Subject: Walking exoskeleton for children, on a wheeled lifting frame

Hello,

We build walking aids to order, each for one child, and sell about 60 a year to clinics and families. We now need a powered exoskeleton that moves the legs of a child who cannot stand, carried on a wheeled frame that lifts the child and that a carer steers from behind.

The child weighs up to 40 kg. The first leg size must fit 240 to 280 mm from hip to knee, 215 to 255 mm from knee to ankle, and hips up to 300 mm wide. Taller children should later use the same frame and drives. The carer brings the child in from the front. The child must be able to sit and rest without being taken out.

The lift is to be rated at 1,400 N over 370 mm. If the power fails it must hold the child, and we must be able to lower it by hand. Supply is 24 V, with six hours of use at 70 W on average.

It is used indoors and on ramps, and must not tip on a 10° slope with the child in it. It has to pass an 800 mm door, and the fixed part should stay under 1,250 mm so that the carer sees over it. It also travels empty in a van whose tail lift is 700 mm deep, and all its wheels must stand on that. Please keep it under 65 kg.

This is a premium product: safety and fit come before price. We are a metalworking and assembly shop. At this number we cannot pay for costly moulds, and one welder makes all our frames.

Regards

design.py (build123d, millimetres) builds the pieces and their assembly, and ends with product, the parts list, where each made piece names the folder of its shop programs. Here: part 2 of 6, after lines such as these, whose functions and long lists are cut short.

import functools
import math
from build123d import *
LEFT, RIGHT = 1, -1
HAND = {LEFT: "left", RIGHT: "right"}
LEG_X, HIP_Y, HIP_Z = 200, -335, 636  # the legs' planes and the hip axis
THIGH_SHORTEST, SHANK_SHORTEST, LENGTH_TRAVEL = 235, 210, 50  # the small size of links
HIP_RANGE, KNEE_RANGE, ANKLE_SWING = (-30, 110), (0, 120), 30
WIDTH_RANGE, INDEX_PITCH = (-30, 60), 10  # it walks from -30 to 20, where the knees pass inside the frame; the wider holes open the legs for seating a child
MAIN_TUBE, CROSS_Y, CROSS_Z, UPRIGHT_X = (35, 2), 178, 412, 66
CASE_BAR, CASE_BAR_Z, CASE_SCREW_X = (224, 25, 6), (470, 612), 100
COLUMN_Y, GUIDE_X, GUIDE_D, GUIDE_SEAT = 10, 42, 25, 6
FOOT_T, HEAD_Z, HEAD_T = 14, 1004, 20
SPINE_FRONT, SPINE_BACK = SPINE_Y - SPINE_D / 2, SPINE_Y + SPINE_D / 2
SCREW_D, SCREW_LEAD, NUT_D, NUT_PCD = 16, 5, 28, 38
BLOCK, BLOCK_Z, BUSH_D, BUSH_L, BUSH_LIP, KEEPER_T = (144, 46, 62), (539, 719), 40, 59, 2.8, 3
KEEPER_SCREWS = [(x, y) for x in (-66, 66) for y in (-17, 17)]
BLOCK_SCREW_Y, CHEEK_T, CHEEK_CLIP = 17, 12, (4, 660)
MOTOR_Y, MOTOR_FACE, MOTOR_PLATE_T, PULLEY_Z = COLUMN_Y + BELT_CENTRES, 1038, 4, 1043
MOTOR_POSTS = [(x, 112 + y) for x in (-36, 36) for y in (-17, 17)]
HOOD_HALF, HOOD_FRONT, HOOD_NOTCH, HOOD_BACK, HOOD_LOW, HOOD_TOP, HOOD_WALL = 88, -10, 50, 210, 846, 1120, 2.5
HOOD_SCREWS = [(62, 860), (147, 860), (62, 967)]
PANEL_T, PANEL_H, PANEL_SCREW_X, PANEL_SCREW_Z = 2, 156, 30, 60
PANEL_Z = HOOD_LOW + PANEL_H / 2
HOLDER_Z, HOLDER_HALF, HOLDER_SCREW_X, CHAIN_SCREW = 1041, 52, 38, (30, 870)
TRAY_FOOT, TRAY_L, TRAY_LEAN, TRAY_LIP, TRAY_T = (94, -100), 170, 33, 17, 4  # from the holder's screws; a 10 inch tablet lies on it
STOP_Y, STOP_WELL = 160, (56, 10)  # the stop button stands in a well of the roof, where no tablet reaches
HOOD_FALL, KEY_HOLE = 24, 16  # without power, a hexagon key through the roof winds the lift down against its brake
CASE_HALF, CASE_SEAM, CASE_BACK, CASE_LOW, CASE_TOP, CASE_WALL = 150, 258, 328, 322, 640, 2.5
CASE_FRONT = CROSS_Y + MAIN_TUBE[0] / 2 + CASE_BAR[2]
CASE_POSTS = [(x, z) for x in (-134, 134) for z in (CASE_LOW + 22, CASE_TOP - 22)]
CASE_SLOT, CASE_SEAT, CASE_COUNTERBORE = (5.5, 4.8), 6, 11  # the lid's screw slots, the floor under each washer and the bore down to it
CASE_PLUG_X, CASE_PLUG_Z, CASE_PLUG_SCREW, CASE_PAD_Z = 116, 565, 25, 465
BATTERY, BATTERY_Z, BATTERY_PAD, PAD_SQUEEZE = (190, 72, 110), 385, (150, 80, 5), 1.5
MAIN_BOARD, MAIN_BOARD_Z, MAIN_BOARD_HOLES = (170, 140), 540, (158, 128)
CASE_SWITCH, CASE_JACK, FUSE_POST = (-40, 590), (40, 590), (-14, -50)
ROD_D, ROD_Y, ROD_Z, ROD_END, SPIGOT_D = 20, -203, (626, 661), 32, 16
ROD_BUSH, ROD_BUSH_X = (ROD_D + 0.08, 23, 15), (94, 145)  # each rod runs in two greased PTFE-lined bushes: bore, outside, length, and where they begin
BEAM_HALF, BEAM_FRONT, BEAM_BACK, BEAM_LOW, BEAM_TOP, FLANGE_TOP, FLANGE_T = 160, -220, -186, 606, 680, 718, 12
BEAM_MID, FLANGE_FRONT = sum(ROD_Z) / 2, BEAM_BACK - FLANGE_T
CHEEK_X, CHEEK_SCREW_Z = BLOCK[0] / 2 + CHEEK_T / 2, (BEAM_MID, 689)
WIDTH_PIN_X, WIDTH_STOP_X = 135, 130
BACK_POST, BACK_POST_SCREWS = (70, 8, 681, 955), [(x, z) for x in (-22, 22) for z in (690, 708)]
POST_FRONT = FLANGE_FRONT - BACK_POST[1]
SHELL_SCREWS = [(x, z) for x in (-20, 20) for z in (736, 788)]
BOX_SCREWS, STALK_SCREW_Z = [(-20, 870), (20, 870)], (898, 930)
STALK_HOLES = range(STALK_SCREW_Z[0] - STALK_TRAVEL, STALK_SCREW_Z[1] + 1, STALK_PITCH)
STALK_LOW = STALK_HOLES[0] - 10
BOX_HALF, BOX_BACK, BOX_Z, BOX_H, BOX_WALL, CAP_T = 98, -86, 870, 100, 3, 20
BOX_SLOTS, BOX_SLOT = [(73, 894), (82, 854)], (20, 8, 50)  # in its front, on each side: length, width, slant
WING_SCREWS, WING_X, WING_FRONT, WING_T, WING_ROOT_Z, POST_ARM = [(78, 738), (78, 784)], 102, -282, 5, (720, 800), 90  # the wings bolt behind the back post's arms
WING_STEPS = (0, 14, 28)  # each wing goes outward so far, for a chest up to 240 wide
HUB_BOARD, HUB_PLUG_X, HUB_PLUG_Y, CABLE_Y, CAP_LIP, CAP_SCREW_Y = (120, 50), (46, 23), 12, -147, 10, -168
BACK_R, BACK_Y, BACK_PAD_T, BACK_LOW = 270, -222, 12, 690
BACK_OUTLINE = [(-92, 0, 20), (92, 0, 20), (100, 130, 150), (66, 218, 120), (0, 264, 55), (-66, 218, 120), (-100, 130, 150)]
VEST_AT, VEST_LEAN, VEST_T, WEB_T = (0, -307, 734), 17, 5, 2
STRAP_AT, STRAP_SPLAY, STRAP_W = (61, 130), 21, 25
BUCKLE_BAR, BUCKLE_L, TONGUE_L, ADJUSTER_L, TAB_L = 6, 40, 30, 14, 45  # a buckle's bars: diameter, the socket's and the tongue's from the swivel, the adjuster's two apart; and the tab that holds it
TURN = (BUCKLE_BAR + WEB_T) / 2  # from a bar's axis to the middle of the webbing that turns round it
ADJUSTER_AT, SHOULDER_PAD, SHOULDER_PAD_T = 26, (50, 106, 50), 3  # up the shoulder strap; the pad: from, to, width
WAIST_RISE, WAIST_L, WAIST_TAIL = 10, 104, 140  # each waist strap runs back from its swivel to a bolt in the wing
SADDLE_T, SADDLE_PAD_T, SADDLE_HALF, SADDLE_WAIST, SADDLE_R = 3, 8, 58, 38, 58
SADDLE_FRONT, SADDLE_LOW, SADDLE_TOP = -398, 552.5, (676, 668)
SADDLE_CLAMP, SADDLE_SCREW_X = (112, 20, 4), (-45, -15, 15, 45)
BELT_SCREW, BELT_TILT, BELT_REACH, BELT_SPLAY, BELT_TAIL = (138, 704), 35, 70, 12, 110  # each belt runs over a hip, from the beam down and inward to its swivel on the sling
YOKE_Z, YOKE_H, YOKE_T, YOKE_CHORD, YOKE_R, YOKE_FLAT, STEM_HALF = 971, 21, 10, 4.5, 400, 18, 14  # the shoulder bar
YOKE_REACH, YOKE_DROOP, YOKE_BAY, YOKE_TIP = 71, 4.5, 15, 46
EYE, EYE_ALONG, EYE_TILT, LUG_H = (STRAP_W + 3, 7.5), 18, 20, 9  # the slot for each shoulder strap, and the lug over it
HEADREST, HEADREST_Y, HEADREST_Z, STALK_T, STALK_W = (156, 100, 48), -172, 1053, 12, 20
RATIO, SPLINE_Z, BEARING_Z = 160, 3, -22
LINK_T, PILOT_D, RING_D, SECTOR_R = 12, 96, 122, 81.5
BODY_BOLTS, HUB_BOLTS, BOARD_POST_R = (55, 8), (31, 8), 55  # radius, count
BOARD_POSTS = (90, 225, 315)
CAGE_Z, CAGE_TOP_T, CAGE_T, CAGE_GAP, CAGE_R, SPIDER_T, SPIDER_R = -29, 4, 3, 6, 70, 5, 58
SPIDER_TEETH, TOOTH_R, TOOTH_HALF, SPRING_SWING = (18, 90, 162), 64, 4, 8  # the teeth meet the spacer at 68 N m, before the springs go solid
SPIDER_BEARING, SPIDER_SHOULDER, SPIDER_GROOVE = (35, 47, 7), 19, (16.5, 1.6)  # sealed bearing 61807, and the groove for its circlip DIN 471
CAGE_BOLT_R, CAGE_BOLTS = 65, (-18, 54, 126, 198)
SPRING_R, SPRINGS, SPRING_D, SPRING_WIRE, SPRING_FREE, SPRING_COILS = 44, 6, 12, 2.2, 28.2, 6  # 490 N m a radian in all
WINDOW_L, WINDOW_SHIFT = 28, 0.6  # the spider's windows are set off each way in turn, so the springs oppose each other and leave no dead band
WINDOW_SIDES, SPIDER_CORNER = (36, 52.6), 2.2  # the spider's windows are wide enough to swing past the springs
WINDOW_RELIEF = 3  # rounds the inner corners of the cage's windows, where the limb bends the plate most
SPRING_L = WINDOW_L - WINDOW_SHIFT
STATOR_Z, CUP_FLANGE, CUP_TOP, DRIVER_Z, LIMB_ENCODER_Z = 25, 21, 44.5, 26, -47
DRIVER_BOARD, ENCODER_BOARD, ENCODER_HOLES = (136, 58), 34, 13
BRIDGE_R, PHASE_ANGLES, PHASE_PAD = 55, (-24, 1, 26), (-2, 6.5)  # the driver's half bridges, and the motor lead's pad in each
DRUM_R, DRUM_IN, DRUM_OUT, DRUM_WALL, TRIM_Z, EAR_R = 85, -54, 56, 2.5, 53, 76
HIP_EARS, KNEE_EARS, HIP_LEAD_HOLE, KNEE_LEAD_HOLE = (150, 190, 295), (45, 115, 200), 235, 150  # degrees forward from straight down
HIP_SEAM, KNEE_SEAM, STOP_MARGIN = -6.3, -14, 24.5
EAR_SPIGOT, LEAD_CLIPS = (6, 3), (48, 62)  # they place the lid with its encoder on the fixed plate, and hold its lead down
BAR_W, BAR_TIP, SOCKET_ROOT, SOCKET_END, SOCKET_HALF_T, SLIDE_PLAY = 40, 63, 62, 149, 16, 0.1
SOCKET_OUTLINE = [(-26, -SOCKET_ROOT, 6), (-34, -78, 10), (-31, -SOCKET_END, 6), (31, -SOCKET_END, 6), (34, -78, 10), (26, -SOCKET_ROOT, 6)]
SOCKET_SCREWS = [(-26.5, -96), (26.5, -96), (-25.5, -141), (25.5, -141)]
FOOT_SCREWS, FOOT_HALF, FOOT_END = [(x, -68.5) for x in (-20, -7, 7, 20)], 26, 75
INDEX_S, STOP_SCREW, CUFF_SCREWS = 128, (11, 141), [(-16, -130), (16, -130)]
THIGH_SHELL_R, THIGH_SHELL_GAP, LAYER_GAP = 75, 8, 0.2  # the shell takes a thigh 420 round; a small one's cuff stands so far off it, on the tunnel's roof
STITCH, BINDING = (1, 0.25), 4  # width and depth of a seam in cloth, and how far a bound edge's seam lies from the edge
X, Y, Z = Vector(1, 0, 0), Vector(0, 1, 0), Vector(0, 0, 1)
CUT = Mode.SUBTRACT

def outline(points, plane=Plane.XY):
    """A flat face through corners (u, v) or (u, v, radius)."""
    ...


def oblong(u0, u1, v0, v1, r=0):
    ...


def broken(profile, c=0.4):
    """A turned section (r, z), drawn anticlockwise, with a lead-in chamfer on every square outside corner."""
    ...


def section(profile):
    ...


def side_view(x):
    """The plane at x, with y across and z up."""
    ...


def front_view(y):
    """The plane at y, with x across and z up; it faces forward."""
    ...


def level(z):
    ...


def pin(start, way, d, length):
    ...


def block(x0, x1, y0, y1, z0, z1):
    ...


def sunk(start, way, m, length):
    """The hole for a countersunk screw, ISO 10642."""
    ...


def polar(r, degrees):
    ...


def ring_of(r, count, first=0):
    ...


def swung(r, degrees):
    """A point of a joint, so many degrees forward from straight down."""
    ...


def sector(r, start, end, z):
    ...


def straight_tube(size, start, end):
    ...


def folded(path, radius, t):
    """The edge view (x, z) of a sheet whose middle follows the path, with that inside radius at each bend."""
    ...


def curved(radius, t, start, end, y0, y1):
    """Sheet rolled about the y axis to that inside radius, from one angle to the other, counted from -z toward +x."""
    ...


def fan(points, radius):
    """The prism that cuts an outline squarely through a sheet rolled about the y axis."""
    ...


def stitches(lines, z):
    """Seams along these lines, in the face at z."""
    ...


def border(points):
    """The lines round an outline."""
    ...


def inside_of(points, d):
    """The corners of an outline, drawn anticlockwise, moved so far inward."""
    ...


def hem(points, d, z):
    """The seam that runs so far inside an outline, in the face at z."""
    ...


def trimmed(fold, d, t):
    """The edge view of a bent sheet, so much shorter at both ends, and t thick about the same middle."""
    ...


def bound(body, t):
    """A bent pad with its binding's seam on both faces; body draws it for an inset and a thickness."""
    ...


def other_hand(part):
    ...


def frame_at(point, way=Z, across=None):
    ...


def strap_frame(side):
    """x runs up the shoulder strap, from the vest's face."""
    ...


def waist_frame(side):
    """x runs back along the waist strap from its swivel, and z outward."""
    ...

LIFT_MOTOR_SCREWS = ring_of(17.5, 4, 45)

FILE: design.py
def make_motor_plate():
    with BuildPart() as plate:
        with BuildSketch():
            RectangleRounded(90, 58, 8)
            Circle(12.6, mode=CUT)
            with Locations([(x, y - MOTOR_Y) for x, y in MOTOR_POSTS]):
                SlotCenterToCenter(4, 5.5, rotation=90, mode=CUT)  # to tension the belt
        extrude(amount=MOTOR_PLATE_T)
        add([sunk((x, y, MOTOR_PLATE_T), -Z, 4, MOTOR_PLATE_T) for x, y in LIFT_MOTOR_SCREWS], mode=CUT)
    return plate.part


NUT_SCREWS = ring_of(NUT_PCD / 2, 4, 45)


BLOCK_OUTLINE = oblong(-BLOCK[0] / 2, BLOCK[0] / 2, -BLOCK[1] / 2, BLOCK[1] / 2, 3)


def make_bush_block():
    """Each bush stands on a lip, under the keeper."""
    with BuildPart() as part:
        extrude(outline(BLOCK_OUTLINE), BLOCK[2])
        add([pin((x, 0, z), Z, d, BLOCK[2]) for x in (-GUIDE_X, GUIDE_X) for z, d in ((BUSH_LIP, BUSH_D), (0, BUSH_D - 6))] + [pin((0, 0, 0), Z, NUT_D, BLOCK[2])], mode=CUT)
        add([pin((x, y, 0), Z, 5, 15) for x, y in NUT_SCREWS] + [pin((x, y, BLOCK[2]), -Z, 4, 11) for x, y in KEEPER_SCREWS], mode=CUT)
        add([pin((side * BLOCK[0] / 2, y, BLOCK[2] / 2), -side * X, 6, 12) for side in HAND for y in (-BLOCK_SCREW_Y, BLOCK_SCREW_Y)], mode=CUT)
    return part.part


def make_bush_keeper():
    with BuildPart() as keeper:
        with BuildSketch():
            add(outline(BLOCK_OUTLINE))
            Circle(NUT_D / 2, mode=CUT)
            with GridLocations(2 * GUIDE_X, 1, 2, 1):
                Circle(BUSH_D / 2 - 3, mode=CUT)
        extrude(amount=KEEPER_T)
        add([sunk((x, y, KEEPER_T), -Z, 4, KEEPER_T) for x, y in KEEPER_SCREWS], mode=CUT)
    return keeper.part


CHEEK_BOLTS = [(COLUMN_Y + y, z + BLOCK[2] / 2) for y in (-BLOCK_SCREW_Y, BLOCK_SCREW_Y) for z in BLOCK_Z]


def make_carriage_cheek():
    """Its neck arches over the seat's brace when the lift is down."""
    front, back, top, neck = COLUMN_Y - BLOCK[1] / 2, COLUMN_Y + BLOCK[1] / 2, BLOCK_Z[1] + BLOCK[2], 725
    with BuildPart() as cheek:
        extrude(outline([(BEAM_BACK, BEAM_LOW), (-110, BEAM_LOW, 15), (-65, 680, 20), (-65, neck, 15), (front, neck, 15), (front, BLOCK_Z[0] + 18, 4), (back, BLOCK_Z[0] + 18, 4), (back, top, 4), (-60, top, 20), (-135, 700, 30), (BEAM_BACK, 700)]), CHEEK_T / 2, both=True)
        extrude(outline([(-160, 626, 10), (-120, 626, 10), (-87, 680, 10), (-87, 724, 6), (-130, 678, 20), (-160, 678, 10)]), CHEEK_T, both=True, mode=CUT)
        with Locations(CHEEK_BOLTS):
            Hole(3.3)
        with Locations(CHEEK_CLIP):
            Hole(2)
        add([pin((BEAM_BACK, z, 0), X, 6, 18) for z in CHEEK_SCREW_Z], mode=CUT)
    return cheek.part


# ================================================================ hood and case
def hood_body(inset):
    with BuildPart() as body:
        extrude(outline([(HOOD_FRONT + inset, HOOD_LOW - inset), (HOOD_BACK - inset, HOOD_LOW - inset), (HOOD_BACK - inset, HOOD_TOP - HOOD_FALL - inset, 30 - inset), (HOOD_FRONT + inset, HOOD_TOP - inset)], side_view(0)), HOOD_HALF - inset, both=True)
        fillet(body.edges().filter_by(lambda e: abs(e.center().X) > 80 and e.center().Z > HOOD_LOW + 1), 5 - inset)
        with BuildSketch(level(HEAD_Z - 10)):  # the bulge over the lift screw's pulley
            with Locations((0, 20)):
                Circle(58 - inset)
            with Locations((0, HOOD_FRONT + 8 + inset)):
                Rectangle(200, 200, align=(Align.CENTER, Align.MIN), mode=CUT)
        extrude(amount=HOOD_TOP - HEAD_Z + 9 - inset)
    return body.part


ROOF_WAY = Vector(0, HOOD_FALL, HOOD_BACK - HOOD_FRONT).normalized()
KEY_HOLE_AT, STOP_WELL_AT = (Vector(0, y, HOOD_TOP - HOOD_FALL * (y - HOOD_FRONT) / (HOOD_BACK - HOOD_FRONT)) for y in (COLUMN_Y, STOP_Y))
STOP_AT = STOP_WELL_AT - ROOF_WAY * STOP_WELL[1]


def make_hood():
    with BuildPart() as hood:
        add(hood_body(0))
        add(hood_body(HOOD_WALL), mode=CUT)
        extrude(outline([(-60, HOOD_LOW - 5), (HOOD_NOTCH, HOOD_LOW - 5), (HOOD_NOTCH, HEAD_Z, 8), (-60, HEAD_Z)], side_view(0)), 100, both=True, mode=CUT)
        add([pin((-100, y, z), X, 4.5, 200) for y, z in HOOD_SCREWS], mode=CUT)
        add([pin((x, HOOD_BACK - 10, HOLDER_Z), Y, 4.5, 20) for x in (-HOLDER_SCREW_X, HOLDER_SCREW_X)], mode=CUT)
        add(pin(STOP_WELL_AT - ROOF_WAY * 2, -ROOF_WAY, STOP_WELL[0] + 2 * HOOD_WALL, STOP_WELL[1] + HOOD_WALL - 2))
        add([pin(STOP_AT, ROOF_WAY, STOP_WELL[0], 20), pin(STOP_AT, -ROOF_WAY, 22.3, 5)], mode=CUT)
        add(pin(KEY_HOLE_AT, -ROOF_WAY, KEY_HOLE, 5), mode=CUT)
    return hood.part


PANEL_FOLD = ([(PANEL_SCREW_X - 8, SPINE_FRONT - PANEL_T / 2), (HOOD_HALF - HOOD_WALL - PANEL_T / 2, SPINE_FRONT - PANEL_T / 2), (HOOD_HALF - HOOD_WALL - PANEL_T / 2, 156)], 2, PANEL_T)


def make_vent_panel():
    """y runs along the column here."""
    with BuildPart() as panel:
        extrude(folded(*PANEL_FOLD), PANEL_H / 2, both=True)
        with BuildSketch(level(SPINE_FRONT - 5)):  # a honeycomb of vents
            with Locations([(41 + 8.2 * k, 9.5 * (row + k % 2 / 2)) for k in range(5) for row in range(-7, 8 - k % 2)]):
                RegularPolygon(3.5, 6, major_radius=False)
        extrude(amount=8, mode=CUT)
        add([pin((PANEL_SCREW_X, y, SPINE_FRONT - 5), Z, 4.5, 8) for y in (-PANEL_SCREW_Z, PANEL_SCREW_Z)], mode=CUT)
        add([pin((HOOD_HALF, way * (z - PANEL_Z), y), -X, 5.4, 8) for y, z in HOOD_SCREWS for way in (1, -1)], mode=CUT)  # for clinch nuts, on either side
    return panel.part


def make_tablet_holder():
    """x runs backward from the hood here."""
    on_tray = lambda up, out=0: tuple(Vector(TRAY_FOOT) + Vector(polar(up, 90 + TRAY_LEAN)) + Vector(polar(out, TRAY_LEAN)))[:2]
    with BuildPart() as holder:
        extrude(folded([on_tray(TRAY_L), on_tray(0), on_tray(0, TRAY_LIP)], 2, TRAY_T), HOLDER_HALF, both=True)
        add(block(0, 6, -HOLDER_HALF, HOLDER_HALF, -50, 26))
        for y in (TRAY_T / 2 - HOLDER_HALF, 0, HOLDER_HALF - TRAY_T / 2):  # ribs
            extrude(outline([(3, 26), (3, -50), on_tray(40), on_tray(150)], front_view(y)), TRAY_T / 2, both=True)
        add([pin((x, side * HOLDER_SCREW_X, 0), X, d, 40) for side in HAND for x, d in ((0, 4.5), (6, 9))], mode=CUT)
    return holder.part


def case_body(inset):
    with BuildPart() as body:
        extrude(outline(oblong(inset - CASE_HALF, CASE_HALF - inset, CASE_LOW + inset, CASE_TOP - inset, 22 - inset), front_view(CASE_FRONT + inset)), CASE_FRONT - CASE_BACK + 2 * inset)
        fillet(body.edges().group_by(Axis.Y)[-1], 16 - inset)
        fillet(body.edges().group_by(Axis.Y)[0], 6 - inset)
    return body.part


def case_half(mode):
    """The halves part along a stepped seam, with a groove that shows it."""
    seam = [(CASE_SEAM - 22, CASE_TOP + 5), (CASE_SEAM - 22, 585), (CASE_SEAM, 565), (CASE_SEAM, CASE_LOW - 5)]
    with BuildPart() as half:
        add(case_body(0))
        add(case_body(CASE_WALL), mode=CUT)
        add([pin((x, CASE_FRONT + 1, z), Y, 16, CASE_BACK - CASE_FRONT) for x, z in CASE_POSTS])
        add(case_body(0), mode=Mode.INTERSECT)
        extrude(outline(oblong(CASE_SEAM - 16, CASE_SEAM + 16, CASE_PAD_Z - 20, CASE_PAD_Z + 20, 3), side_view(CASE_HALF - 1)), 4)  # a thumb pad on each side of the seam
        extrude(outline([*seam, (150, CASE_LOW - 5), (150, CASE_TOP + 5)], side_view(0)), 200, both=True, mode=mode)
        for side in HAND:
            extrude(outline([(y - 1.5, z) for y, z in seam] + [(y + 1.5, z) for y, z in seam[::-1]], side_view(side * CASE_HALF)), 1, both=True, mode=CUT)
    return half.part


def seam_y(z):
    return CASE_SEAM - 22 * (z > 585)


MAIN_BOARD_Y = CASE_FRONT + 14
MAIN_BOARD_SCREWS = [(x * MAIN_BOARD_HOLES[0] / 2, MAIN_BOARD_Z + z * MAIN_BOARD_HOLES[1] / 2) for x in (-1, 1) for z in (-1, 1)]


def make_case_front():
    inside = CASE_FRONT + CASE_WALL
    with BuildPart() as case:
        add(case_half(Mode.INTERSECT))
        for grow, mode in ((3.3, Mode.ADD), (0.3, CUT)):  # the battery's pocket
            add(block(-BATTERY[0] / 2 - grow, BATTERY[0] / 2 + grow, inside, inside + 40, BATTERY_Z - BATTERY[2] / 2 - grow, BATTERY_Z + BATTERY[2] / 2 + grow), mode=mode)
        add([pin((x, inside, z), Y, 8, MAIN_BOARD_Y - inside) for x, z in MAIN_BOARD_SCREWS])
        add(pin((FUSE_POST[0], inside, MAIN_BOARD_Z + FUSE_POST[1]), Y, 8, MAIN_BOARD_Y - inside))
        add([pin((side * CASE_PLUG_X, inside, CASE_PLUG_Z + z), Y, 7, 6) for side in HAND for z in (-CASE_PLUG_SCREW, CASE_PLUG_SCREW)])
        add([pin((x, MAIN_BOARD_Y, z), -Y, 2.3, 10) for x, z in MAIN_BOARD_SCREWS] + [pin((x, seam_y(z), z), -Y, 5, 14) for x, z in CASE_POSTS], mode=CUT)
        add([pin((side * CASE_SCREW_X, CASE_FRONT, z), Y, 5.5, CASE_WALL) for side in HAND for z in CASE_BAR_Z], mode=CUT)
        add([block(side * CASE_PLUG_X - 8, side * CASE_PLUG_X + 8, CASE_FRONT, inside, CASE_PLUG_Z - 20, CASE_PLUG_Z + 20) for side in HAND], mode=CUT)
        add([pin((side * CASE_PLUG_X, CASE_FRONT, CASE_PLUG_Z + z), Y, 2.3, CASE_WALL + 6) for side in HAND for z in (-CASE_PLUG_SCREW, CASE_PLUG_SCREW)], mode=CUT)
    return case.part


BATTERY_PAD_Y = CASE_FRONT + CASE_WALL + BATTERY[1] + BATTERY_PAD[2] - PAD_SQUEEZE


def make_battery_pad():
    with BuildPart() as pad:
        with BuildSketch():
            RectangleRounded(*BATTERY_PAD[:2], 5)
        extrude(amount=BATTERY_PAD[2])
    return pad.part


def make_case_lid():
    with BuildPart() as lid:
        add(case_half(CUT))
        add([block(x - 1.5, x + 1.5, BATTERY_PAD_Y, CASE_BACK - 1, BATTERY_Z - 40, BATTERY_Z + 40) for x in (-60, 0, 60)])  # press the pad on the battery
        for x, z in CASE_POSTS:  # the slots point at the lid's middle, so the halves may shrink differently
            with BuildSketch(front_view(seam_y(z))):
                with Locations((x, z)):
                    SlotOverall(*CASE_SLOT, rotation=math.degrees(math.atan2(z - (CASE_LOW + CASE_TOP) / 2, x)))
            extrude(amount=-CASE_SEAT, mode=CUT)
            add(pin((x, seam_y(z) + CASE_SEAT, z), Y, CASE_COUNTERBORE, 100), mode=CUT)
        add([pin((x, CASE_BACK, z), -Y, d, CASE_WALL) for (x, z), d in ((CASE_SWITCH, 19.3), (CASE_JACK, 12.3))], mode=CUT)
    return lid.part


BAG_STRAP_Z, BAG_FRONT = 777, CASE_FRONT
BAG_STRAP_FOLD = ([(-18.5, BAG_FRONT - CROSS_Y), (-18.5, -18.5), (10.7, -18.5), (47, 44)], 17.5, WEB_T)


def make_bag_strap():
    with BuildPart() as strap:
        extrude(folded(*BAG_STRAP_FOLD), 12.5, both=True)
    return strap.part


# ================================================================ pelvis and trunk
BEAM_OUTSIDE = [(BEAM_FRONT, BEAM_LOW, 8), (BEAM_BACK, BEAM_LOW, 2), (BEAM_BACK, FLANGE_TOP, 2), (FLANGE_FRONT, FLANGE_TOP, 2), (FLANGE_FRONT, BEAM_TOP, 1), (BEAM_FRONT, BEAM_TOP, 8)]
BEAM_BORE = ROD_D + 0.3
BUSH_SEATS = [((side * BEAM_HALF, ROD_Y, z), -side * X, ROD_BUSH[1], BEAM_HALF - ROD_BUSH_X[0] + 1) for side in HAND for z in ROD_Z]


def make_pelvic_beam():
    with BuildPart() as beam:
        extrude(outline(BEAM_OUTSIDE, side_view(0)), BEAM_HALF, both=True)
        add([pin((-BEAM_HALF, ROD_Y, z), X, BEAM_BORE, 2 * BEAM_HALF) for z in ROD_Z], mode=CUT)
        for mouth, way, d, depth in BUSH_SEATS:  # each ends in the drill's cone
            add(pin(mouth, way, d, depth).fuse(Solid.make_cone(d / 2 - 0.1, d / 2 - 1.6, 0.9, Plane(Vector(mouth) + way * depth, z_dir=way))), mode=CUT)
        for side in HAND:
            add([pin((side * CHEEK_X, BEAM_BACK, z), -Y, 6.6, 40) for z in CHEEK_SCREW_Z], mode=CUT)
            add([pin((side * WIDTH_PIN_X, ROD_Y, BEAM_LOW), Z, 10, 14), pin((side * WIDTH_STOP_X, ROD_Y, BEAM_TOP), -Z, 4, 14)], mode=CUT)
            add(pin((side * BELT_SCREW[0], BEAM_BACK, BELT_SCREW[1]), -Y, 5, FLANGE_T), mode=CUT)
        add([pin((x, BEAM_BACK, z), -Y, 6, FLANGE_T) for x, z in BACK_POST_SCREWS] + [pin((x, BEAM_FRONT, BEAM_MID), Y, 4, 18) for x in SADDLE_SCREW_X], mode=CUT)
    return beam.part


ROD_SHOULDER = LEG_X - LINK_T / 2
WIDTH_ROD = broken([(0, ROD_END), (ROD_D / 2, ROD_END), (ROD_D / 2, ROD_SHOULDER), (SPIGOT_D / 2 - 0.02, ROD_SHOULDER), (SPIGOT_D / 2 - 0.02, ROD_SHOULDER + LINK_T - 1), (0, ROD_SHOULDER + LINK_T - 1)])
ROD_GROOVE = (WIDTH_STOP_X - WIDTH_RANGE[1] + 0.5, WIDTH_STOP_X - WIDTH_RANGE[0] - 0.5, 5, 6)  # from, to, width, floor


def make_width_rod():
    with BuildPart() as rod:
        revolve(section(WIDTH_ROD), Axis.Z)
        add(pin((0, 0, ROD_SHOULDER + LINK_T - 1), -Z, 8, 20), mode=CUT)
        with BuildSketch(Plane.YZ.offset(ROD_GROOVE[3])):  # the stop screw runs here
            with Locations((0, (ROD_GROOVE[0] + ROD_GROOVE[1]) / 2)):
                SlotCenterToCenter(ROD_GROOVE[1] - ROD_GROOVE[0], ROD_GROOVE[2], rotation=90)
        extrude(amount=ROD_D, mode=CUT)
        add([pin((-ROD_D / 2, 0, WIDTH_PIN_X - u), X, 5.1, 7) for u in range(WIDTH_RANGE[0], WIDTH_RANGE[1] + 1, INDEX_PITCH)], mode=CUT)
    return rod.part


def make_back_post():
    half, low, top = BACK_POST[0] / 2, BACK_POST[2], BACK_POST[3]
    arm_low, arm_top = WING_ROOT_Z[0] + 6, WING_ROOT_Z[1] - 4
    right = [(half, low, 4), (half, arm_low, 6), (POST_ARM, arm_low, 8), (POST_ARM, arm_top, 8), (half, arm_top, 12), (half, 890, 20), (13, 920, 20), (13, top, 4)]
    with BuildPart() as post:
        extrude(outline(right + [(-x, z, r) for x, z, r in right[::-1]]), BACK_POST[1])
        with Locations([(side * x, z) for side in HAND for x, z in WING_SCREWS]):
            Hole(3)
        with Locations(BACK_POST_SCREWS):
            Hole(3.3)
        with Locations(*SHELL_SCREWS, *[(0, z) for z in STALK_SCREW_Z]):
            Hole(2.8)
        add([sunk((x, z, BACK_POST[1]), -Z, 5, BACK_POST[1]) for x, z in BOX_SCREWS], mode=CUT)
        extrude(outline(oblong(-10, 10, 745, 858, 9)), BACK_POST[1], mode=CUT)  # lightens it
    return post.part


def make_back_shell():
    """Rolled about y, like its pad."""
    face = BACK_R + POST_FRONT - BACK_Y
    with BuildPart() as shell:
        add(curved(BACK_R, 4, -30, 30, -5, 270))
        add(fan(BACK_OUTLINE, BACK_R + 8), mode=Mode.INTERSECT)
        add(block(-32, 32, SHELL_SCREWS[0][1] - BACK_LOW - 14, SHELL_SCREWS[1][1] - BACK_LOW + 14, -face, -BACK_R - 1))
        add([pin((x, z - BACK_LOW, -face), Z, 6, 11) for x, z in SHELL_SCREWS], mode=CUT)
        add([pin((0, z - BACK_LOW, -face), Z, 12, 30) for z in STALK_SCREW_Z], mode=CUT)  # under the pad, a key reaches the shoulder bar's screws
    return shell.part


BACK_SEAMS = [((-20, 175), (20, 175)), ((-16, 52), (16, 52)), ((-14, 175), (-14, 95)), ((14, 175), (14, 95))]


def make_back_pad():
    inside = BACK_R - BACK_PAD_T
    with BuildPart() as pad:
        add(curved(inside, BACK_PAD_T, -30, 30, -5, 270))
        add(fan(BACK_OUTLINE, BACK_R), mode=Mode.INTERSECT)
        for (x0, y0), (x1, y1) in BACK_SEAMS:
            start, end = (math.degrees(math.asin(x / inside)) for x in (x0 - STITCH[0] / 2, x1 + STITCH[0] / 2))
            add(curved(inside - 1, 1 + STITCH[1], start, end, y1 - STITCH[0] / 2, y0 + STITCH[0] / 2), mode=CUT)
        add(curved(inside - 1, 1 + STITCH[1], -30, 30, -5, 270) & (fan(inside_of(BACK_OUTLINE, BINDING), BACK_R) - fan(inside_of(BACK_OUTLINE, BINDING + STITCH[0]), BACK_R)), mode=CUT)
    return pad.part


def box_outline(inset):
    front, back, half = FLANGE_FRONT + inset, BOX_BACK - inset, BOX_H / 2 - inset
    return [(front, -half, 14 - inset), (back, -half, half - 1), (back, half, half - 1), (front, half, 14 - inset)]


HUB_BOARD_Y = FLANGE_FRONT + 20


def cable_window(inset):
    """The cables leave the trunk box downward."""
    return oblong(inset - 80, 80 - inset, CABLE_Y - 11 + inset, CABLE_Y + 11 - inset, 10 - inset)


def make_cable_grommet():
    """Slit, so that the cables go in from the side with their plugs on."""
    with BuildPart() as strip:
        with BuildSketch():
            add(outline(cable_window(0)))
            for x, d in ((0, 8), *[(side * u, 7) for side in HAND for u in HUB_PLUG_X]):
                with Locations((x, CABLE_Y)):
                    Circle(d / 2, mode=CUT)
                    Rectangle(1, 12, align=(Align.CENTER, Align.MIN), mode=CUT)
        extrude(amount=BOX_WALL)
    return strip.part

def make_trunk_box():
    with BuildPart() as box:
        extrude(outline(box_outline(0), side_view(0)), BOX_HALF, both=True)
        extrude(outline(box_outline(BOX_WALL), side_view(0)), BOX_HALF, both=True, mode=CUT)
        add([pin((x, FLANGE_FRONT + 1, z - BOX_Z), Y, 13, 12) for x, z in BOX_SCREWS])
        add([pin((x, FLANGE_FRONT, z - BOX_Z), Y, 6, 13) for x, z in BOX_SCREWS], mode=CUT)
        with BuildSketch(front_view(FLANGE_FRONT)):
            for side in HAND:
                with Locations([(side * x, z - BOX_Z) for x, z in BOX_SLOTS]):
                    RectangleRounded(*BOX_SLOT[:2], 1, rotation=-side * BOX_SLOT[2])
        extrude(amount=-BOX_WALL - 1, mode=CUT)
        for way in (1, -1):  # the hub board slides into these rails
            add(block(-HUB_BOARD[0] / 2, HUB_BOARD[0] / 2, FLANGE_FRONT + 1, HUB_BOARD_Y + 4, way * (HUB_BOARD[1] / 2 + 0.5) - 2.5, way * (HUB_BOARD[1] / 2 + 0.5) + 2.5))
        add(block(-STALK_W / 2 - BOX_WALL, STALK_W / 2 + BOX_WALL, FLANGE_FRONT, FLANGE_FRONT + STALK_T + BOX_WALL, -BOX_H / 2, BOX_H / 2) & extrude(outline(box_outline(0), side_view(0)), BOX_HALF, both=True, mode=Mode.PRIVATE))
        add(block(-STALK_W / 2 - 0.5, STALK_W / 2 + 0.5, FLANGE_FRONT, FLANGE_FRONT + STALK_T + 0.5, -BOX_H, BOX_H), mode=CUT)  # the headrest's stalk slides in this channel
        add(block(-HUB_BOARD[0] / 2, HUB_BOARD[0] / 2, HUB_BOARD_Y, HUB_BOARD_Y + 2, -HUB_BOARD[1] / 2, HUB_BOARD[1] / 2 + 0.4), mode=CUT)
        extrude(outline(cable_window(0)), -BOX_H, mode=CUT)
        add([pin((side * (BOX_HALF - CAP_LIP / 2), CAP_SCREW_Y, -BOX_H / 2), Z, 3.2, BOX_WALL) for side in HAND], mode=CUT)
    return box.part


def make_trunk_cap():
    with BuildPart() as cap:
        extrude(outline(box_outline(0)), CAP_T)
        fillet(cap.edges().group_by(Axis.Z)[-1], 12)
        extrude(outline(box_outline(BOX_WALL + 0.3)), -CAP_LIP)
        extrude(outline(box_outline(BOX_WALL + 2.5), level(-CAP_LIP)), CAP_LIP + CAP_T - 6, mode=CUT)
        add(block(HUB_BOARD_Y - 3, HUB_BOARD_Y + 5, -4, 4, HUB_BOARD[0] / 2 - BOX_HALF + 0.2, CAP_T - 5))  # keeps the hub board in its rails
        for way in (1, -1):
            add(pin((CAP_SCREW_Y, way * (BOX_H / 2 - BOX_WALL - 1), -CAP_LIP / 2), -way * Y, 8, 8))
            add(pin((CAP_SCREW_Y, way * BOX_H / 2, -CAP_LIP / 2), -way * Y, 2.3, 12), mode=CUT)
    return cap.part


WING_FOLD = ([(WING_SCREWS[0][0] - WING_STEPS[-1] - 10, FLANGE_FRONT + WING_T / 2), (WING_X + WING_T / 2, FLANGE_FRONT + WING_T / 2), (WING_X + WING_T / 2, WING_FRONT)], 7, WING_T)
WAIST_BOLT = (waist_frame(LEFT) * Pos(WAIST_L, 0)).position


def make_right_wing():
    """x runs outward, y up and z backward here."""
    (low, high), back = WING_ROOT_Z, FLANGE_FRONT + WING_T
    with BuildPart() as wing:
        extrude(folded(*WING_FOLD), -2 * high)
        extrude(outline([(low, back), (low, -232, 8), (745, -252, 10), (745, WING_FRONT, 10), (842, WING_FRONT, 10), (842, -254, 10), (high, -212, 10), (high, back)], side_view(0)), 2 * WING_X, mode=Mode.INTERSECT)
        add([pin((x - u, z, back), -Z, 6.6, WING_T) for x, z in WING_SCREWS for u in WING_STEPS], mode=CUT)
        add(sunk((WING_X + WING_T, WAIST_BOLT.Z, WAIST_BOLT.Y), -X, 5, WING_T), mode=CUT)
    return wing.part


def make_left_wing():
    return other_hand(make_right_wing())


SIDE_PAD_H, SIDE_PAD_Z, SIDE_PAD_T = 94, 797, 10
SIDE_PAD_FOLD = ([(0, -228), (0, -297), (-52, -319)], 16, SIDE_PAD_T)
SIDE_PAD_SEAM, SIDE_PAD_PATCH = -272, (31, 22, 52)  # the seam across it; its hook patch: from the bend, width, height


def make_side_pad():
    """y runs upward here."""
    def body(d, t):
        with BuildPart() as part:
            extrude(trimmed(SIDE_PAD_FOLD, d, t), SIDE_PAD_H / 2 - d, both=True)
            fillet(part.edges().filter_by(GeomType.LINE).filter_by(lambda e: abs(e.length - t) < 0.01 and e.center().X < -20), 40 - d)
            fillet(part.edges().filter_by(Axis.X).group_by(Axis.Z)[-1], 30 - d)
        return part.part

    corner, tip = (Vector(x, 0, z) for x, z in SIDE_PAD_FOLD[0][1:])
    run, (along, wide, high), half = (tip - corner).normalized(), SIDE_PAD_PATCH, SIDE_PAD_H / 2 - 2 * BINDING
    front = frame_at(corner + run * along + run.cross(Y) * SIDE_PAD_T / 2, run.cross(Y), run)
    with BuildPart() as pad:
        add(bound(body, SIDE_PAD_T))
        add(stitches([((0, -half), (0, half))], 0).moved(frame_at((SIDE_PAD_T / 2, 0, SIDE_PAD_SEAM), X, Z)), mode=CUT)
        add(hem(oblong(-wide / 2, wide / 2, -high / 2, high / 2, wide / 2 - 1), 0, 0).moved(front), mode=CUT)
    return pad.part


def make_wing_pad():
    with BuildPart() as pad:
        extrude(outline(oblong(WING_FRONT, -256, 748, 838, 10)), SIDE_PAD_T)
    return pad.part


ZIP_HALF, ZIP_L = 5, 104


VEST_OUTLINE = [(ZIP_HALF, 0), (30, 0, 30), (76, -34, 10), (104, -4, 10), (52, 52, 45), (58, 100, 60), (92, 146, 10), (52, 162, 10), (26, 112, 25), (ZIP_HALF, ZIP_L)]


def make_vest_half():
    with BuildPart() as vest:
        extrude(outline(VEST_OUTLINE), VEST_T / 2, both=True)
        add([hem(VEST_OUTLINE, BINDING, z) for z in (-VEST_T / 2, VEST_T / 2)], mode=CUT)
    return vest.part


TAB_WEB, TAB_ROUND, TAB_UNDER = 1.5, TURN - 0.25, -TURN - 0.25  # lighter webbing; its middle round the bar, and on the cloth
TAB_OVER = TAB_UNDER + TAB_WEB + LAYER_GAP
TAB_FOLD = ([(-TAB_L, TAB_UNDER), (TAB_ROUND, TAB_UNDER), (TAB_ROUND, TAB_ROUND), (-5, TAB_ROUND), (-14, TAB_OVER), (-TAB_L, TAB_OVER)], WEB_T, TAB_WEB)
TAB_BOX = [p[:2] for p in oblong(3 - TAB_L, -19, 3 - STRAP_W / 2, STRAP_W / 2 - 3)]


def webbing(fold, *holes):
    with BuildPart() as strap:
        extrude(folded(*fold), STRAP_W / 2, both=True)
        if holes:
            add(list(holes), mode=CUT)
    return strap.part


def make_buckle_tab():
    """It loops round a buckle's bar, and both its ends are box-stitched to the cloth."""
    return webbing(TAB_FOLD, stitches([*border(TAB_BOX), TAB_BOX[::2], TAB_BOX[1::2]], TAB_OVER + TAB_WEB / 2))


YOKE_MID_R = YOKE_R + YOKE_T / 2
YOKE_KINK = Vector(0, YOKE_Z) + Vector(polar(YOKE_REACH, -YOKE_DROOP))


def on_eye(along, up):
    """A point of the shoulder bar's arm, from the middle of its slot."""
    return tuple(YOKE_KINK + Vector(EYE_ALONG + along, up + YOKE_H / 2 - LUG_H - EYE[1] / 2).rotate(Axis.Z, -EYE_TILT))[:2]


def yoke_arm():
    """A lattice that ends in the slot for a shoulder strap, rolled about y."""
    half, inner = YOKE_H / 2, YOKE_H / 2 - YOKE_CHORD
    on_arm = lambda along, up: tuple(Vector(0, YOKE_Z) + Vector(along, up).rotate(Axis.Z, -YOKE_DROOP))[:2]
    top, tip, (long, wide) = EYE[1] / 2 + LUG_H, YOKE_TIP - EYE_ALONG, EYE
    band = [(-5, YOKE_Z - half), (0, YOKE_Z - half), (*on_eye(-EYE_ALONG - 1.4, top - YOKE_H), 20), (*on_eye(tip, top - YOKE_H), 5), (*on_eye(tip, top), 5), (*on_eye(1.4 - EYE_ALONG, top), 20), (0, YOKE_Z + half), (-5, YOKE_Z + half)]
    with BuildPart() as arm:
        add(curved(YOKE_R, YOKE_T, 0, 25, YOKE_Z - 60, YOKE_Z + 20))
        add(fan(band, YOKE_MID_R), mode=Mode.INTERSECT)
        for k in range(4):
            x, way = 11 + YOKE_BAY * k, (-1) ** k
            add(fan([(*on_arm(x + u, way * v), 1) for u, v in ((-9.5, inner), (9.5, inner), (0, -inner - 0.6))], YOKE_MID_R), mode=CUT)
        add(fan([(*on_eye(u, v), 2) for u, v, _ in oblong(-long / 2, long / 2, -wide / 2, wide / 2)], YOKE_MID_R), mode=CUT)
    return arm.part.translate((YOKE_FLAT, 0, YOKE_R + YOKE_T))


def make_shoulder_bar():
    """y runs upward here, and z forward. Its stem bolts to the back post behind the back rest."""
    half, inner, side = YOKE_H / 2, YOKE_H / 2 - YOKE_CHORD, STEM_HALF - YOKE_CHORD
    right, cell = [(STEM_HALF, STALK_LOW, 4), (STEM_HALF, YOKE_Z - half, 3), (YOKE_FLAT, YOKE_Z - half, 0), (YOKE_FLAT, YOKE_Z + half, 0)], YOKE_Z - 22
    with BuildPart() as bar:
        with BuildSketch():
            add(outline(right + [(-x, z, r) for x, z, r in right[::-1]]))
            add(outline([(-9.5, YOKE_Z - inner, 1), (9.5, YOKE_Z - inner, 1), (0, YOKE_Z + inner + 0.6, 1)]), mode=CUT)
            add([outline([(way * x, cell + way * z, 1) for x, z in ((side, -11), (side, 7.5), (3 - side, -11))]) for way in (1, -1)], mode=CUT)
            with Locations([(0, z) for z in STALK_HOLES]):
                Circle(2.75, mode=CUT)
        extrude(amount=YOKE_T)
        arm = yoke_arm()
        add([arm, other_hand(arm)])
    return bar.part


EYE_SWEEP = math.atan2(on_eye(0, 0)[0], YOKE_MID_R)
EYE_AT = (strap_frame(LEFT).inverse() * Pos(YOKE_FLAT + YOKE_MID_R * math.sin(EYE_SWEEP), POST_FRONT - YOKE_R - YOKE_T + YOKE_MID_R * math.cos(EYE_SWEEP), on_eye(0, 0)[1])).position


def round_lug(up, back):
    """A point of the shoulder strap's path, from the middle of the slot."""
    return tuple(Vector(EYE_AT.X, EYE_AT.Z) + Vector(up, -back).rotate(Axis.Z, VEST_LEAN))[:2]


def shoulder_path():
    """From the sewn end through the slot and over the lug, down round the adjuster's bar, and up again; the tail hangs over the bar."""
    face, under, tail, foot = WEB_T / 2, -WEB_T / 2 - LAYER_GAP, WEB_T / 2 + 2 * TURN, ADJUSTER_AT + ADJUSTER_L - TURN
    top, behind = (EYE[1] + WEB_T) / 2 + LUG_H, YOKE_T / 2 + 3
    ahead = lambda up, w: (round_lug(up, 0)[0] - (w - round_lug(up, 0)[1]) * math.tan(math.radians(VEST_LEAN)), w)
    return [(SHOULDER_PAD[1] - 40, under), ahead(0, under), round_lug(0, behind), round_lug(top, behind), ahead(top, face), (foot, face), (foot, tail), ahead(34, tail), round_lug(34, behind + 6), round_lug(-18, behind + 6)]


SHOULDER_FOLD = (shoulder_path(), WEB_T, WEB_T)
SLEEVE_X, SLEEVE_Z = (SHOULDER_PAD[2] - SHOULDER_PAD_T) / 2, (-WEB_T - LAYER_GAP - SHOULDER_PAD_T / 2, WEB_T + 2 * TURN + SHOULDER_PAD_T / 2)
SHOULDER_PAD_FOLD = ([(0.5, SLEEVE_Z[0]), (SLEEVE_X, SLEEVE_Z[0]), (SLEEVE_X, SLEEVE_Z[1]), (-SLEEVE_X, SLEEVE_Z[1]), (-SLEEVE_X, SLEEVE_Z[0]), (-0.5, SLEEVE_Z[0])], SHOULDER_PAD_T, SHOULDER_PAD_T)


def make_shoulder_strap():
    """Its tail lets it out by 160, for the bar's highest hole and a deeper chest."""
    return webbing(SHOULDER_FOLD)


def make_shoulder_pad():
    """A sleeve that slides on the strap and its tail."""
    half, flat = (SHOULDER_PAD[1] - SHOULDER_PAD[0]) / 2, SHOULDER_PAD[2] / 2 - 2 * SHOULDER_PAD_T
    with BuildPart() as pad:
        extrude(folded(*SHOULDER_PAD_FOLD), half, both=True)
        add(hem(oblong(1 - flat, flat - 1, BINDING - half, half - BINDING, 3), 0, SLEEVE_Z[1] + SHOULDER_PAD_T / 2), mode=CUT)
    return pad.part


HEADREST_SCREW_Z = (HEADREST_Z - 12, HEADREST_Z + 12)


def make_headrest_stalk():
    """Cut on edge from plate. x runs backward here, and y up."""
    top = HEADREST_Z + 22
    front = [(FLANGE_FRONT, STALK_LOW, 2), (FLANGE_FRONT, 974, 24), (HEADREST_Y, 1004, 12), (HEADREST_Y, top, 2)]
    back = [(HEADREST_Y + STALK_T, top, 2), (HEADREST_Y + STALK_T, 999, 24), (FLANGE_FRONT + STALK_T, 969, 12), (FLANGE_FRONT + STALK_T, STALK_LOW, 2)]
    with BuildPart() as stalk:
        extrude(outline(front + back), STALK_W / 2, both=True)
        add([pin((FLANGE_FRONT, z, 0), X, 5, STALK_T) for z in STALK_HOLES] + [pin((HEADREST_Y, z, 0), X, 5.5, STALK_T) for z in HEADREST_SCREW_Z], mode=CUT)
    return stalk.part


def saddle_fold(back, front, low, t, tops, radius):
    """A layer of the sling, by its hollow face."""
    back, front, low = back + t / 2, front - t / 2, low - t / 2
    return [(back, tops[0]), (back, low), (front, low), (front, tops[1])], radius, t


SADDLE_BACK = BEAM_FRONT - SADDLE_T
TROUGH = (SADDLE_BACK - SADDLE_CLAMP[2] - SADDLE_PAD_T, SADDLE_FRONT + SADDLE_PAD_T, SADDLE_LOW + SADDLE_PAD_T)  # back, front, floor
SADDLE_FOLD = saddle_fold(SADDLE_BACK, SADDLE_FRONT, SADDLE_LOW, SADDLE_T, SADDLE_TOP, SADDLE_R)
SADDLE_PAD_FOLD = saddle_fold(*TROUGH, SADDLE_PAD_T, (BEAM_TOP, SADDLE_TOP[1] - 3), SADDLE_R - SADDLE_PAD_T)


def make_saddle_clamp():
    """Holds the sling's back end on the beam, under the pad."""
    with BuildPart() as strip:
        with BuildSketch():
            RectangleRounded(*SADDLE_CLAMP[:2], 4)
        extrude(amount=SADDLE_CLAMP[2])
        add([sunk((x, 0, SADDLE_CLAMP[2]), -Z, 4, SADDLE_CLAMP[2]) for x in SADDLE_SCREW_X], mode=CUT)
    return strip.part


def make_saddle_pad():
    def body(d, t):
        with BuildPart() as part:
            extrude(trimmed(SADDLE_PAD_FOLD, d, t), SADDLE_WAIST - d, both=True)
        return part.part

    return bound(body, SADDLE_PAD_T)


def make_saddle():
    """A cloth sling with nothing hard in it: it hangs from the beam behind and from the two belts in front. x runs backward here."""
    def body(d, t):
        flat, wide = SADDLE_LOW + SADDLE_R + 0.5 + 0.4 * d, SADDLE_HALF - SADDLE_WAIST
        with BuildPart() as part:
            extrude(trimmed(SADDLE_FOLD, d, t), SADDLE_HALF - d, both=True)
            for side in HAND:  # waisted between the legs
                waist = [(SADDLE_WAIST - d, 500), (SADDLE_WAIST - d, flat), (SADDLE_HALF + 2 - d, flat + wide + 2), (SADDLE_HALF + 2, 500)]
                extrude(outline([(side * x, z) for x, z in waist], side_view(0)), 2 * SADDLE_FRONT, mode=CUT)
        return part.part

    with BuildPart() as saddle:
        add(bound(body, SADDLE_T))
        add([pin((BEAM_FRONT, x, BEAM_MID), -X, 4.5, SADDLE_T) for x in SADDLE_SCREW_X], mode=CUT)
    return saddle.part


BELT_SWIVEL = Vector(-BELT_REACH, 0, SADDLE_FRONT - SADDLE_T - WEB_T / 2 - TURN)


def on_belt(along, out):
    """A point of the belt's path, from its swivel."""
    return tuple(Vector(BELT_SWIVEL.X, BELT_SWIVEL.Z) + Vector(out, along).rotate(Axis.Z, -BELT_SPLAY))[:2]


BELT_FOLD = ([(12, FLANGE_FRONT - WEB_T / 2), (-12, FLANGE_FRONT - WEB_T / 2), on_belt(147, -TURN), on_belt(TONGUE_L - TURN, -TURN), on_belt(TONGUE_L - TURN, TURN), on_belt(TONGUE_L - TURN + BELT_TAIL, TURN)], WEB_T, WEB_T)
WAIST_FOLD = ([(WAIST_L + 12, -TURN), (TONGUE_L - TURN, -TURN), (TONGUE_L - TURN, TURN), (TONGUE_L - TURN + WAIST_TAIL, TURN)], WEB_T, WEB_T)


def make_pelvic_belt():
    """One of two. Drawn in or let out at its buckle, it sets the sling until the child's hips are on the drives' axis."""
    return webbing(BELT_FOLD, pin((0, 0, FLANGE_FRONT), -Z, 5.5, WEB_T))


def make_waist_strap():
    return webbing(WAIST_FOLD, pin((WAIST_L, 0, 0), -Z, 5.5, 2 * TURN))


# ================================================================ joint module, the same in hips and knees
BORE_STEP = BEARING_Z - 1.4
JOINT_BODY = broken([(27, -4), (40, -4), (40, -8), (46, -8), (46, BEARING_Z + 13), (50, BEARING_Z + 13), (50, BORE_STEP), (60, BORE_STEP), (60, -LINK_T / 2), (PILOT_D / 2 - 0.02, -LINK_T / 2), (PILOT_D / 2 - 0.02, 5), (39, 5), (39, 13), (35, 13), (35, SPLINE_Z), (27, SPLINE_Z)])
OUTER_CLAMP = broken([(40, -24.5), (44, -24.5), (44, -28.5), (60.5, -28.5), (60.5, BORE_STEP - 0.1), (49.97, BORE_STEP - 0.1), (49.97, BEARING_Z), (45, BEARING_Z), (45, -23), (40, -23)], 0.3)
SPIDER_RACE, RACE_TOP = SPIDER_BEARING[1] / 2, CAGE_Z + SPIDER_BEARING[2]
OUTPUT_HUB = broken([(SPIDER_RACE, CAGE_Z), (39, CAGE_Z), (39, BEARING_Z), (35, BEARING_Z), (35, -13), (26.5, -13), (26.5, RACE_TOP + 2), (SPIDER_RACE - 1, RACE_TOP + 2), (SPIDER_RACE - 1, RACE_TOP), (SPIDER_RACE, RACE_TOP)])
INNER_CLAMP = broken([(26.5, -12.8), (34.97, -12.8), (34.97, BEARING_Z + 13), (39, BEARING_Z + 13), (39, -5), (26.5, -5)])
SPIDER_Z = CAGE_Z - CAGE_TOP_T - (CAGE_GAP + SPIDER_T) / 2
CUP_FACE = SPLINE_Z - 21.3  # the flexspline's output face
FLEX_BOSS_TOP = CUP_FACE + 4.27
SPIDER_SEAT = SPIDER_BEARING[0] / 2 + 0.004  # k5
SPIDER_BLANK = broken([(0, SPIDER_Z), (TOOTH_R + 0.5, SPIDER_Z), (TOOTH_R + 0.5, SPIDER_Z + SPIDER_T), (SPIDER_SHOULDER, SPIDER_Z + SPIDER_T), (SPIDER_SHOULDER, CAGE_Z), (SPIDER_SEAT, CAGE_Z), (SPIDER_SEAT, CUP_FACE - 0.6), (16, CUP_FACE - 0.6), (16, CUP_FACE), (7.98, CUP_FACE), (7.98, CUP_FACE + 3), (0, CUP_FACE + 3)], 0.3)
CIRCLIP_GROOVE = (SPIDER_GROOVE[0], RACE_TOP, RACE_TOP + SPIDER_GROOVE[1])  # root, from, to
MOTOR_FLANGE = broken([(9.5, 16), (26.5, 16), (26.5, SPLINE_Z + 7.5), (34.98, SPLINE_Z + 7.5), (34.98, 18), (13, 18), (13, 23.7), (10.495, 23.7), (10.495, 18.7), (9.5, 18.7)], 0.3)
MOTOR_CUP = broken([(7, 42.5), (8, 42.5), (8, 37.5), (23.8, 37.5), (23.8, STATOR_Z + 8), (25.02, STATOR_Z + 8), (25.02, 18), (35, 18), (35, 15), (37, 15), (37, CUP_FLANGE), (27.5, CUP_FLANGE), (27.5, 40), (17, 40), (17, CUP_TOP), (7, CUP_TOP)], 0.3)
ROTOR_SHAFT = broken([(0, 3.5), (4.495, 3.5), (4.495, SPLINE_Z + 12.2), (6.003, SPLINE_Z + 12.2), (6.003, 23.7), (7.2, 23.7), (7.2, STATOR_Z), (12.98, STATOR_Z), (12.98, STATOR_Z + 8), (14.5, STATOR_Z + 8), (14.5, 34.5), (5, 34.5), (5, 37.5), (4.002, 37.5), (4.002, 43.5), (0, 43.5)], 0.3)  # bearing seats k5
KEY_Z, KEY_L = 9, 8  # parallel key 3 x 3, DIN 6885
SPLINE_SCREWS, FLEX_SCREWS = ring_of(31, 12), ring_of(12, 8)
BODY_SCREWS, HUB_SCREWS = ring_of(*BODY_BOLTS, 22.5), ring_of(*HUB_BOLTS, 22.5)
CAGE_SCREWS = [polar(CAGE_BOLT_R, a) for a in CAGE_BOLTS]
PHASE_PADS = [tuple(Vector(BRIDGE_R + PHASE_PAD[0], PHASE_PAD[1]).rotate(Axis.Z, a))[:2] for a in PHASE_ANGLES]
LEAD_HOLE, LEAD_Z = 4.2, 23.4
LEAD_ANGLE = 15  # the motor's leads leave between two screws


def turned(profile, holes=()):
    with BuildPart() as part:
        revolve(section(profile), Axis.Z)
        if holes:
            add(list(holes), mode=CUT)
    return part.part


def through(points, d):
    return [pin((x, y, -60), Z, d, 120) for x, y in points]


def make_joint_body():
    return turned(JOINT_BODY, through(BODY_SCREWS, 4.5) + through(SPLINE_SCREWS, 3))


def make_outer_clamp_ring():
    return turned(OUTER_CLAMP, [sunk((x, y, -28.5), Z, 4, 10) for x, y in BODY_SCREWS])


def make_output_hub():
    return turned(OUTPUT_HUB, through(HUB_SCREWS, 3.4))


def make_inner_clamp_ring():
    return turned(INNER_CLAMP, through(HUB_SCREWS, 3))


def make_motor_flange():
    return turned(MOTOR_FLANGE, through(SPLINE_SCREWS, 3.4))


def make_motor_cup():
    leads = pin((*polar(20, LEAD_ANGLE), LEAD_Z), Vector(polar(1, LEAD_ANGLE)), LEAD_HOLE, 10)
    return turned(MOTOR_CUP, [*through(SPLINE_SCREWS, 3.4), leads, *[pin((x, 0, 36), Z, 2.5, 10) for x in (-ENCODER_HOLES, ENCODER_HOLES)]])


def make_rotor_shaft():
    """Not magnetic, so that it leaves the encoder's magnet its field."""
    with BuildPart() as shaft:
        add(turned(ROTOR_SHAFT, [pin((0, 0, 43.5), -Z, 6.1, 3.5), pin((0, 0, 3.5), Z, 3, 10)]))
        with BuildSketch(Plane.XZ.offset(-2.7)):
            with Locations((0, KEY_Z)):
                SlotOverall(KEY_L, 3, rotation=90)
        extrude(amount=-3, mode=CUT)
    return shaft.part


def make_flexspline_washer():
    with BuildPart() as washer:
        with BuildSketch():
            Circle(16.5)
            with Locations(FLEX_SCREWS):
                Circle(2.75, mode=CUT)
        extrude(amount=1.5)
    return washer.part


def window(k, shift):
    return Rot(0, 0, 360 / SPRINGS * k) * Pos(SPRING_R, shift * (-1) ** k)


def spider_window(k, corner):
    return window(k, WINDOW_SHIFT) * outline(oblong(*[r - SPRING_R for r in WINDOW_SIDES], -WINDOW_L / 2, WINDOW_L / 2, corner))


def toothed(r, tip, half, corner):
    """A disc with the spider's teeth, or the room in which they swing."""
    with BuildSketch() as disc:
        Circle(r)
        add([sector(tip, a + 90 - half, a + 90 + half, 0) for a in SPIDER_TEETH])
        if corner:
            fillet([v for v in disc.vertices() if abs(math.hypot(v.X, v.Y) - r) < 0.01 and v.Y > 1], corner)
    return disc.sketch


def make_spring_spider():
    """The gear's output. It runs in a ball bearing in the hub and turns against the springs in the cage, by 7 degrees at peak torque."""
    with BuildPart() as spider:
        revolve(section(SPIDER_BLANK), Axis.Z)
        revolve(section(oblong(CIRCLIP_GROOVE[0], SPIDER_SHOULDER, *CIRCLIP_GROOVE[1:])), Axis.Z, mode=CUT)
        extrude(toothed(SPIDER_R, TOOTH_R, TOOTH_HALF, SPIDER_CORNER), -50, mode=Mode.INTERSECT)
        extrude([spider_window(k, SPIDER_CORNER) for k in range(SPRINGS)], -50, mode=CUT)
        add(through(HUB_SCREWS, 7.5), mode=CUT)  # the hub's screws go through
        add([pin((x, y, CUP_FACE), -Z, 5, 14) for x, y in FLEX_SCREWS], mode=CUT)  # eight M5 of class 12.9 hold 150 N m
    return spider.part


def cage_ring(t, bore, windows, hole=3.4):
    with BuildPart() as ring:
        with BuildSketch():
            Circle(CAGE_R)
            add(outline(oblong(-FOOT_HALF, FOOT_HALF, -FOOT_END, 0, 4)))
            Circle(bore / 2, mode=CUT)
            if windows:  # narrower than the springs, which they keep in
                with PolarLocations(SPRING_R, SPRINGS):
                    Rectangle(SPRING_D - 1.2, WINDOW_L, mode=CUT)
                    with Locations([(0.6 - SPRING_D / 2, way * (WINDOW_L / 2 - WINDOW_RELIEF)) for way in (1, -1)]):
                        Circle(WINDOW_RELIEF, mode=CUT)
            else:
                add(toothed(bore / 2, TOOTH_R + 0.5, TOOTH_HALF + SPRING_SWING, 0), mode=CUT)
            with Locations(CAGE_SCREWS):
                Circle(hole / 2, mode=CUT)
            with Locations(FOOT_SCREWS):
                Circle(2.75, mode=CUT)
        extrude(amount=t)
    return ring.part


def make_cage_top():
    """The limb hangs on it, and it keeps the spider's bearing in the hub."""
    with BuildPart() as plate:
        add(cage_ring(CAGE_TOP_T, 2 * SPIDER_RACE - 4, True, 3))
        add([sunk((x, y, 0), Z, 3, CAGE_TOP_T) for x, y in HUB_SCREWS], mode=CUT)
    return plate.part


def make_cage_spacer():
    return cage_ring(CAGE_GAP, 2 * SPIDER_R + 5, False)


def make_cage_bottom():
    with BuildPart() as plate:
        add(cage_ring(CAGE_T, 6.1, True))
        add([sunk((x, y, 0), Z, 3, CAGE_T) for x, y in CAGE_SCREWS] + through(ring_of(23, SPRINGS, 180 / SPRINGS), 19), mode=CUT)
    return plate.part


def make_joint_spring():
    return straight_tube((SPRING_D, SPRING_WIRE), 0, SPRING_L)


def fixed_plate(start, end, ears, lead_hole, limb):
    """The ring that carries a joint's body. The ends of its sector are the joint's hard stops."""
    with BuildPart() as plate:
        with BuildSketch(level(-LINK_T / 2)) as sketch:
            Circle(RING_D / 2)
            add(sector(SECTOR_R, start + STOP_MARGIN, end - STOP_MARGIN, 0))
            add(outline(limb))
            fillet([v for v in sketch.vertices() if any(abs(math.hypot(v.X, v.Y) - r) < 0.01 for r in (RING_D / 2, SECTOR_R)) and abs(v.Y) > 0.01], 4.2)
            Circle(PILOT_D / 2, mode=CUT)
        extrude(amount=LINK_T)
        add(through(BODY_SCREWS, 4) + through([polar(BOARD_POST_R, a) for a in BOARD_POSTS], 3), mode=CUT)
        add(through([swung(EAR_R, a) for a in ears], EAR_SPIGOT[0] + 0.1) + through([swung(EAR_R - 1, lead_hole)], 7), mode=CUT)
    return plate.part


ROD_SEATS = [(HIP_Y - ROD_Y, z - HIP_Z) for z in ROD_Z]
HIP_ARM = [(0, -24), (0, 39), (-158, 39, 10), (-158, -24, 10)]


def make_hip_plate():
    with BuildPart() as plate:
        add(fixed_plate(HIP_RANGE[1], HIP_RANGE[0] + 360, HIP_EARS, HIP_LEAD_HOLE, HIP_ARM))
        add(through(ROD_SEATS, SPIGOT_D), mode=CUT)
    return plate.part


def bar_outline(length):
    return [(-BAR_W / 2, 0), (BAR_W / 2, 0), (BAR_W / 2, length - BAR_TIP, 6), (-BAR_W / 2, length - BAR_TIP, 6)]


def index_holes(length):
    return [(0, length - INDEX_S + u) for u in range(0, LENGTH_TRAVEL + 1, INDEX_PITCH)]


def adjusting(bar, length):
    """A bar with its index holes, and the slots that end its travel."""
    with BuildPart() as part:
        add(bar)
        add(through(index_holes(length), 5.1), mode=CUT)
        with BuildSketch():
            with Locations([(way * STOP_SCREW[0], length - STOP_SCREW[1] + LENGTH_TRAVEL / 2) for way in (1, -1)]):
                SlotCenterToCenter(LENGTH_TRAVEL - 1, 5, rotation=90)
        extrude(amount=LINK_T, both=True, mode=CUT)
    return part.part


def make_thigh_bar():
    return adjusting(fixed_plate(-KNEE_RANGE[0], 360 - KNEE_RANGE[1], KNEE_EARS, KNEE_LEAD_HOLE, bar_outline(THIGH_SHORTEST)), THIGH_SHORTEST)


CHANNEL_Z = LINK_T / 2 + SLIDE_PLAY


def make_link_socket():
    with BuildPart() as socket:
        extrude(outline(SOCKET_OUTLINE, level(-CHANNEL_Z)), SOCKET_HALF_T + CHANNEL_Z)
        fillet(socket.edges().group_by(Axis.Z)[-1], 5)
        add(block(-BAR_W / 2 - SLIDE_PLAY, BAR_W / 2 + SLIDE_PLAY, -SOCKET_END - 1, 0, -CHANNEL_Z, CHANNEL_Z), mode=CUT)
        add([pin((x, y, -CHANNEL_Z), Z, 4, 13) for x, y in SOCKET_SCREWS] + through([(0, -INDEX_S)], 10), mode=CUT)
        add(through([(way * STOP_SCREW[0], -STOP_SCREW[1]) for way in (1, -1)], 4), mode=CUT)  # the stop screw takes the rear one, on either leg
    return socket.part
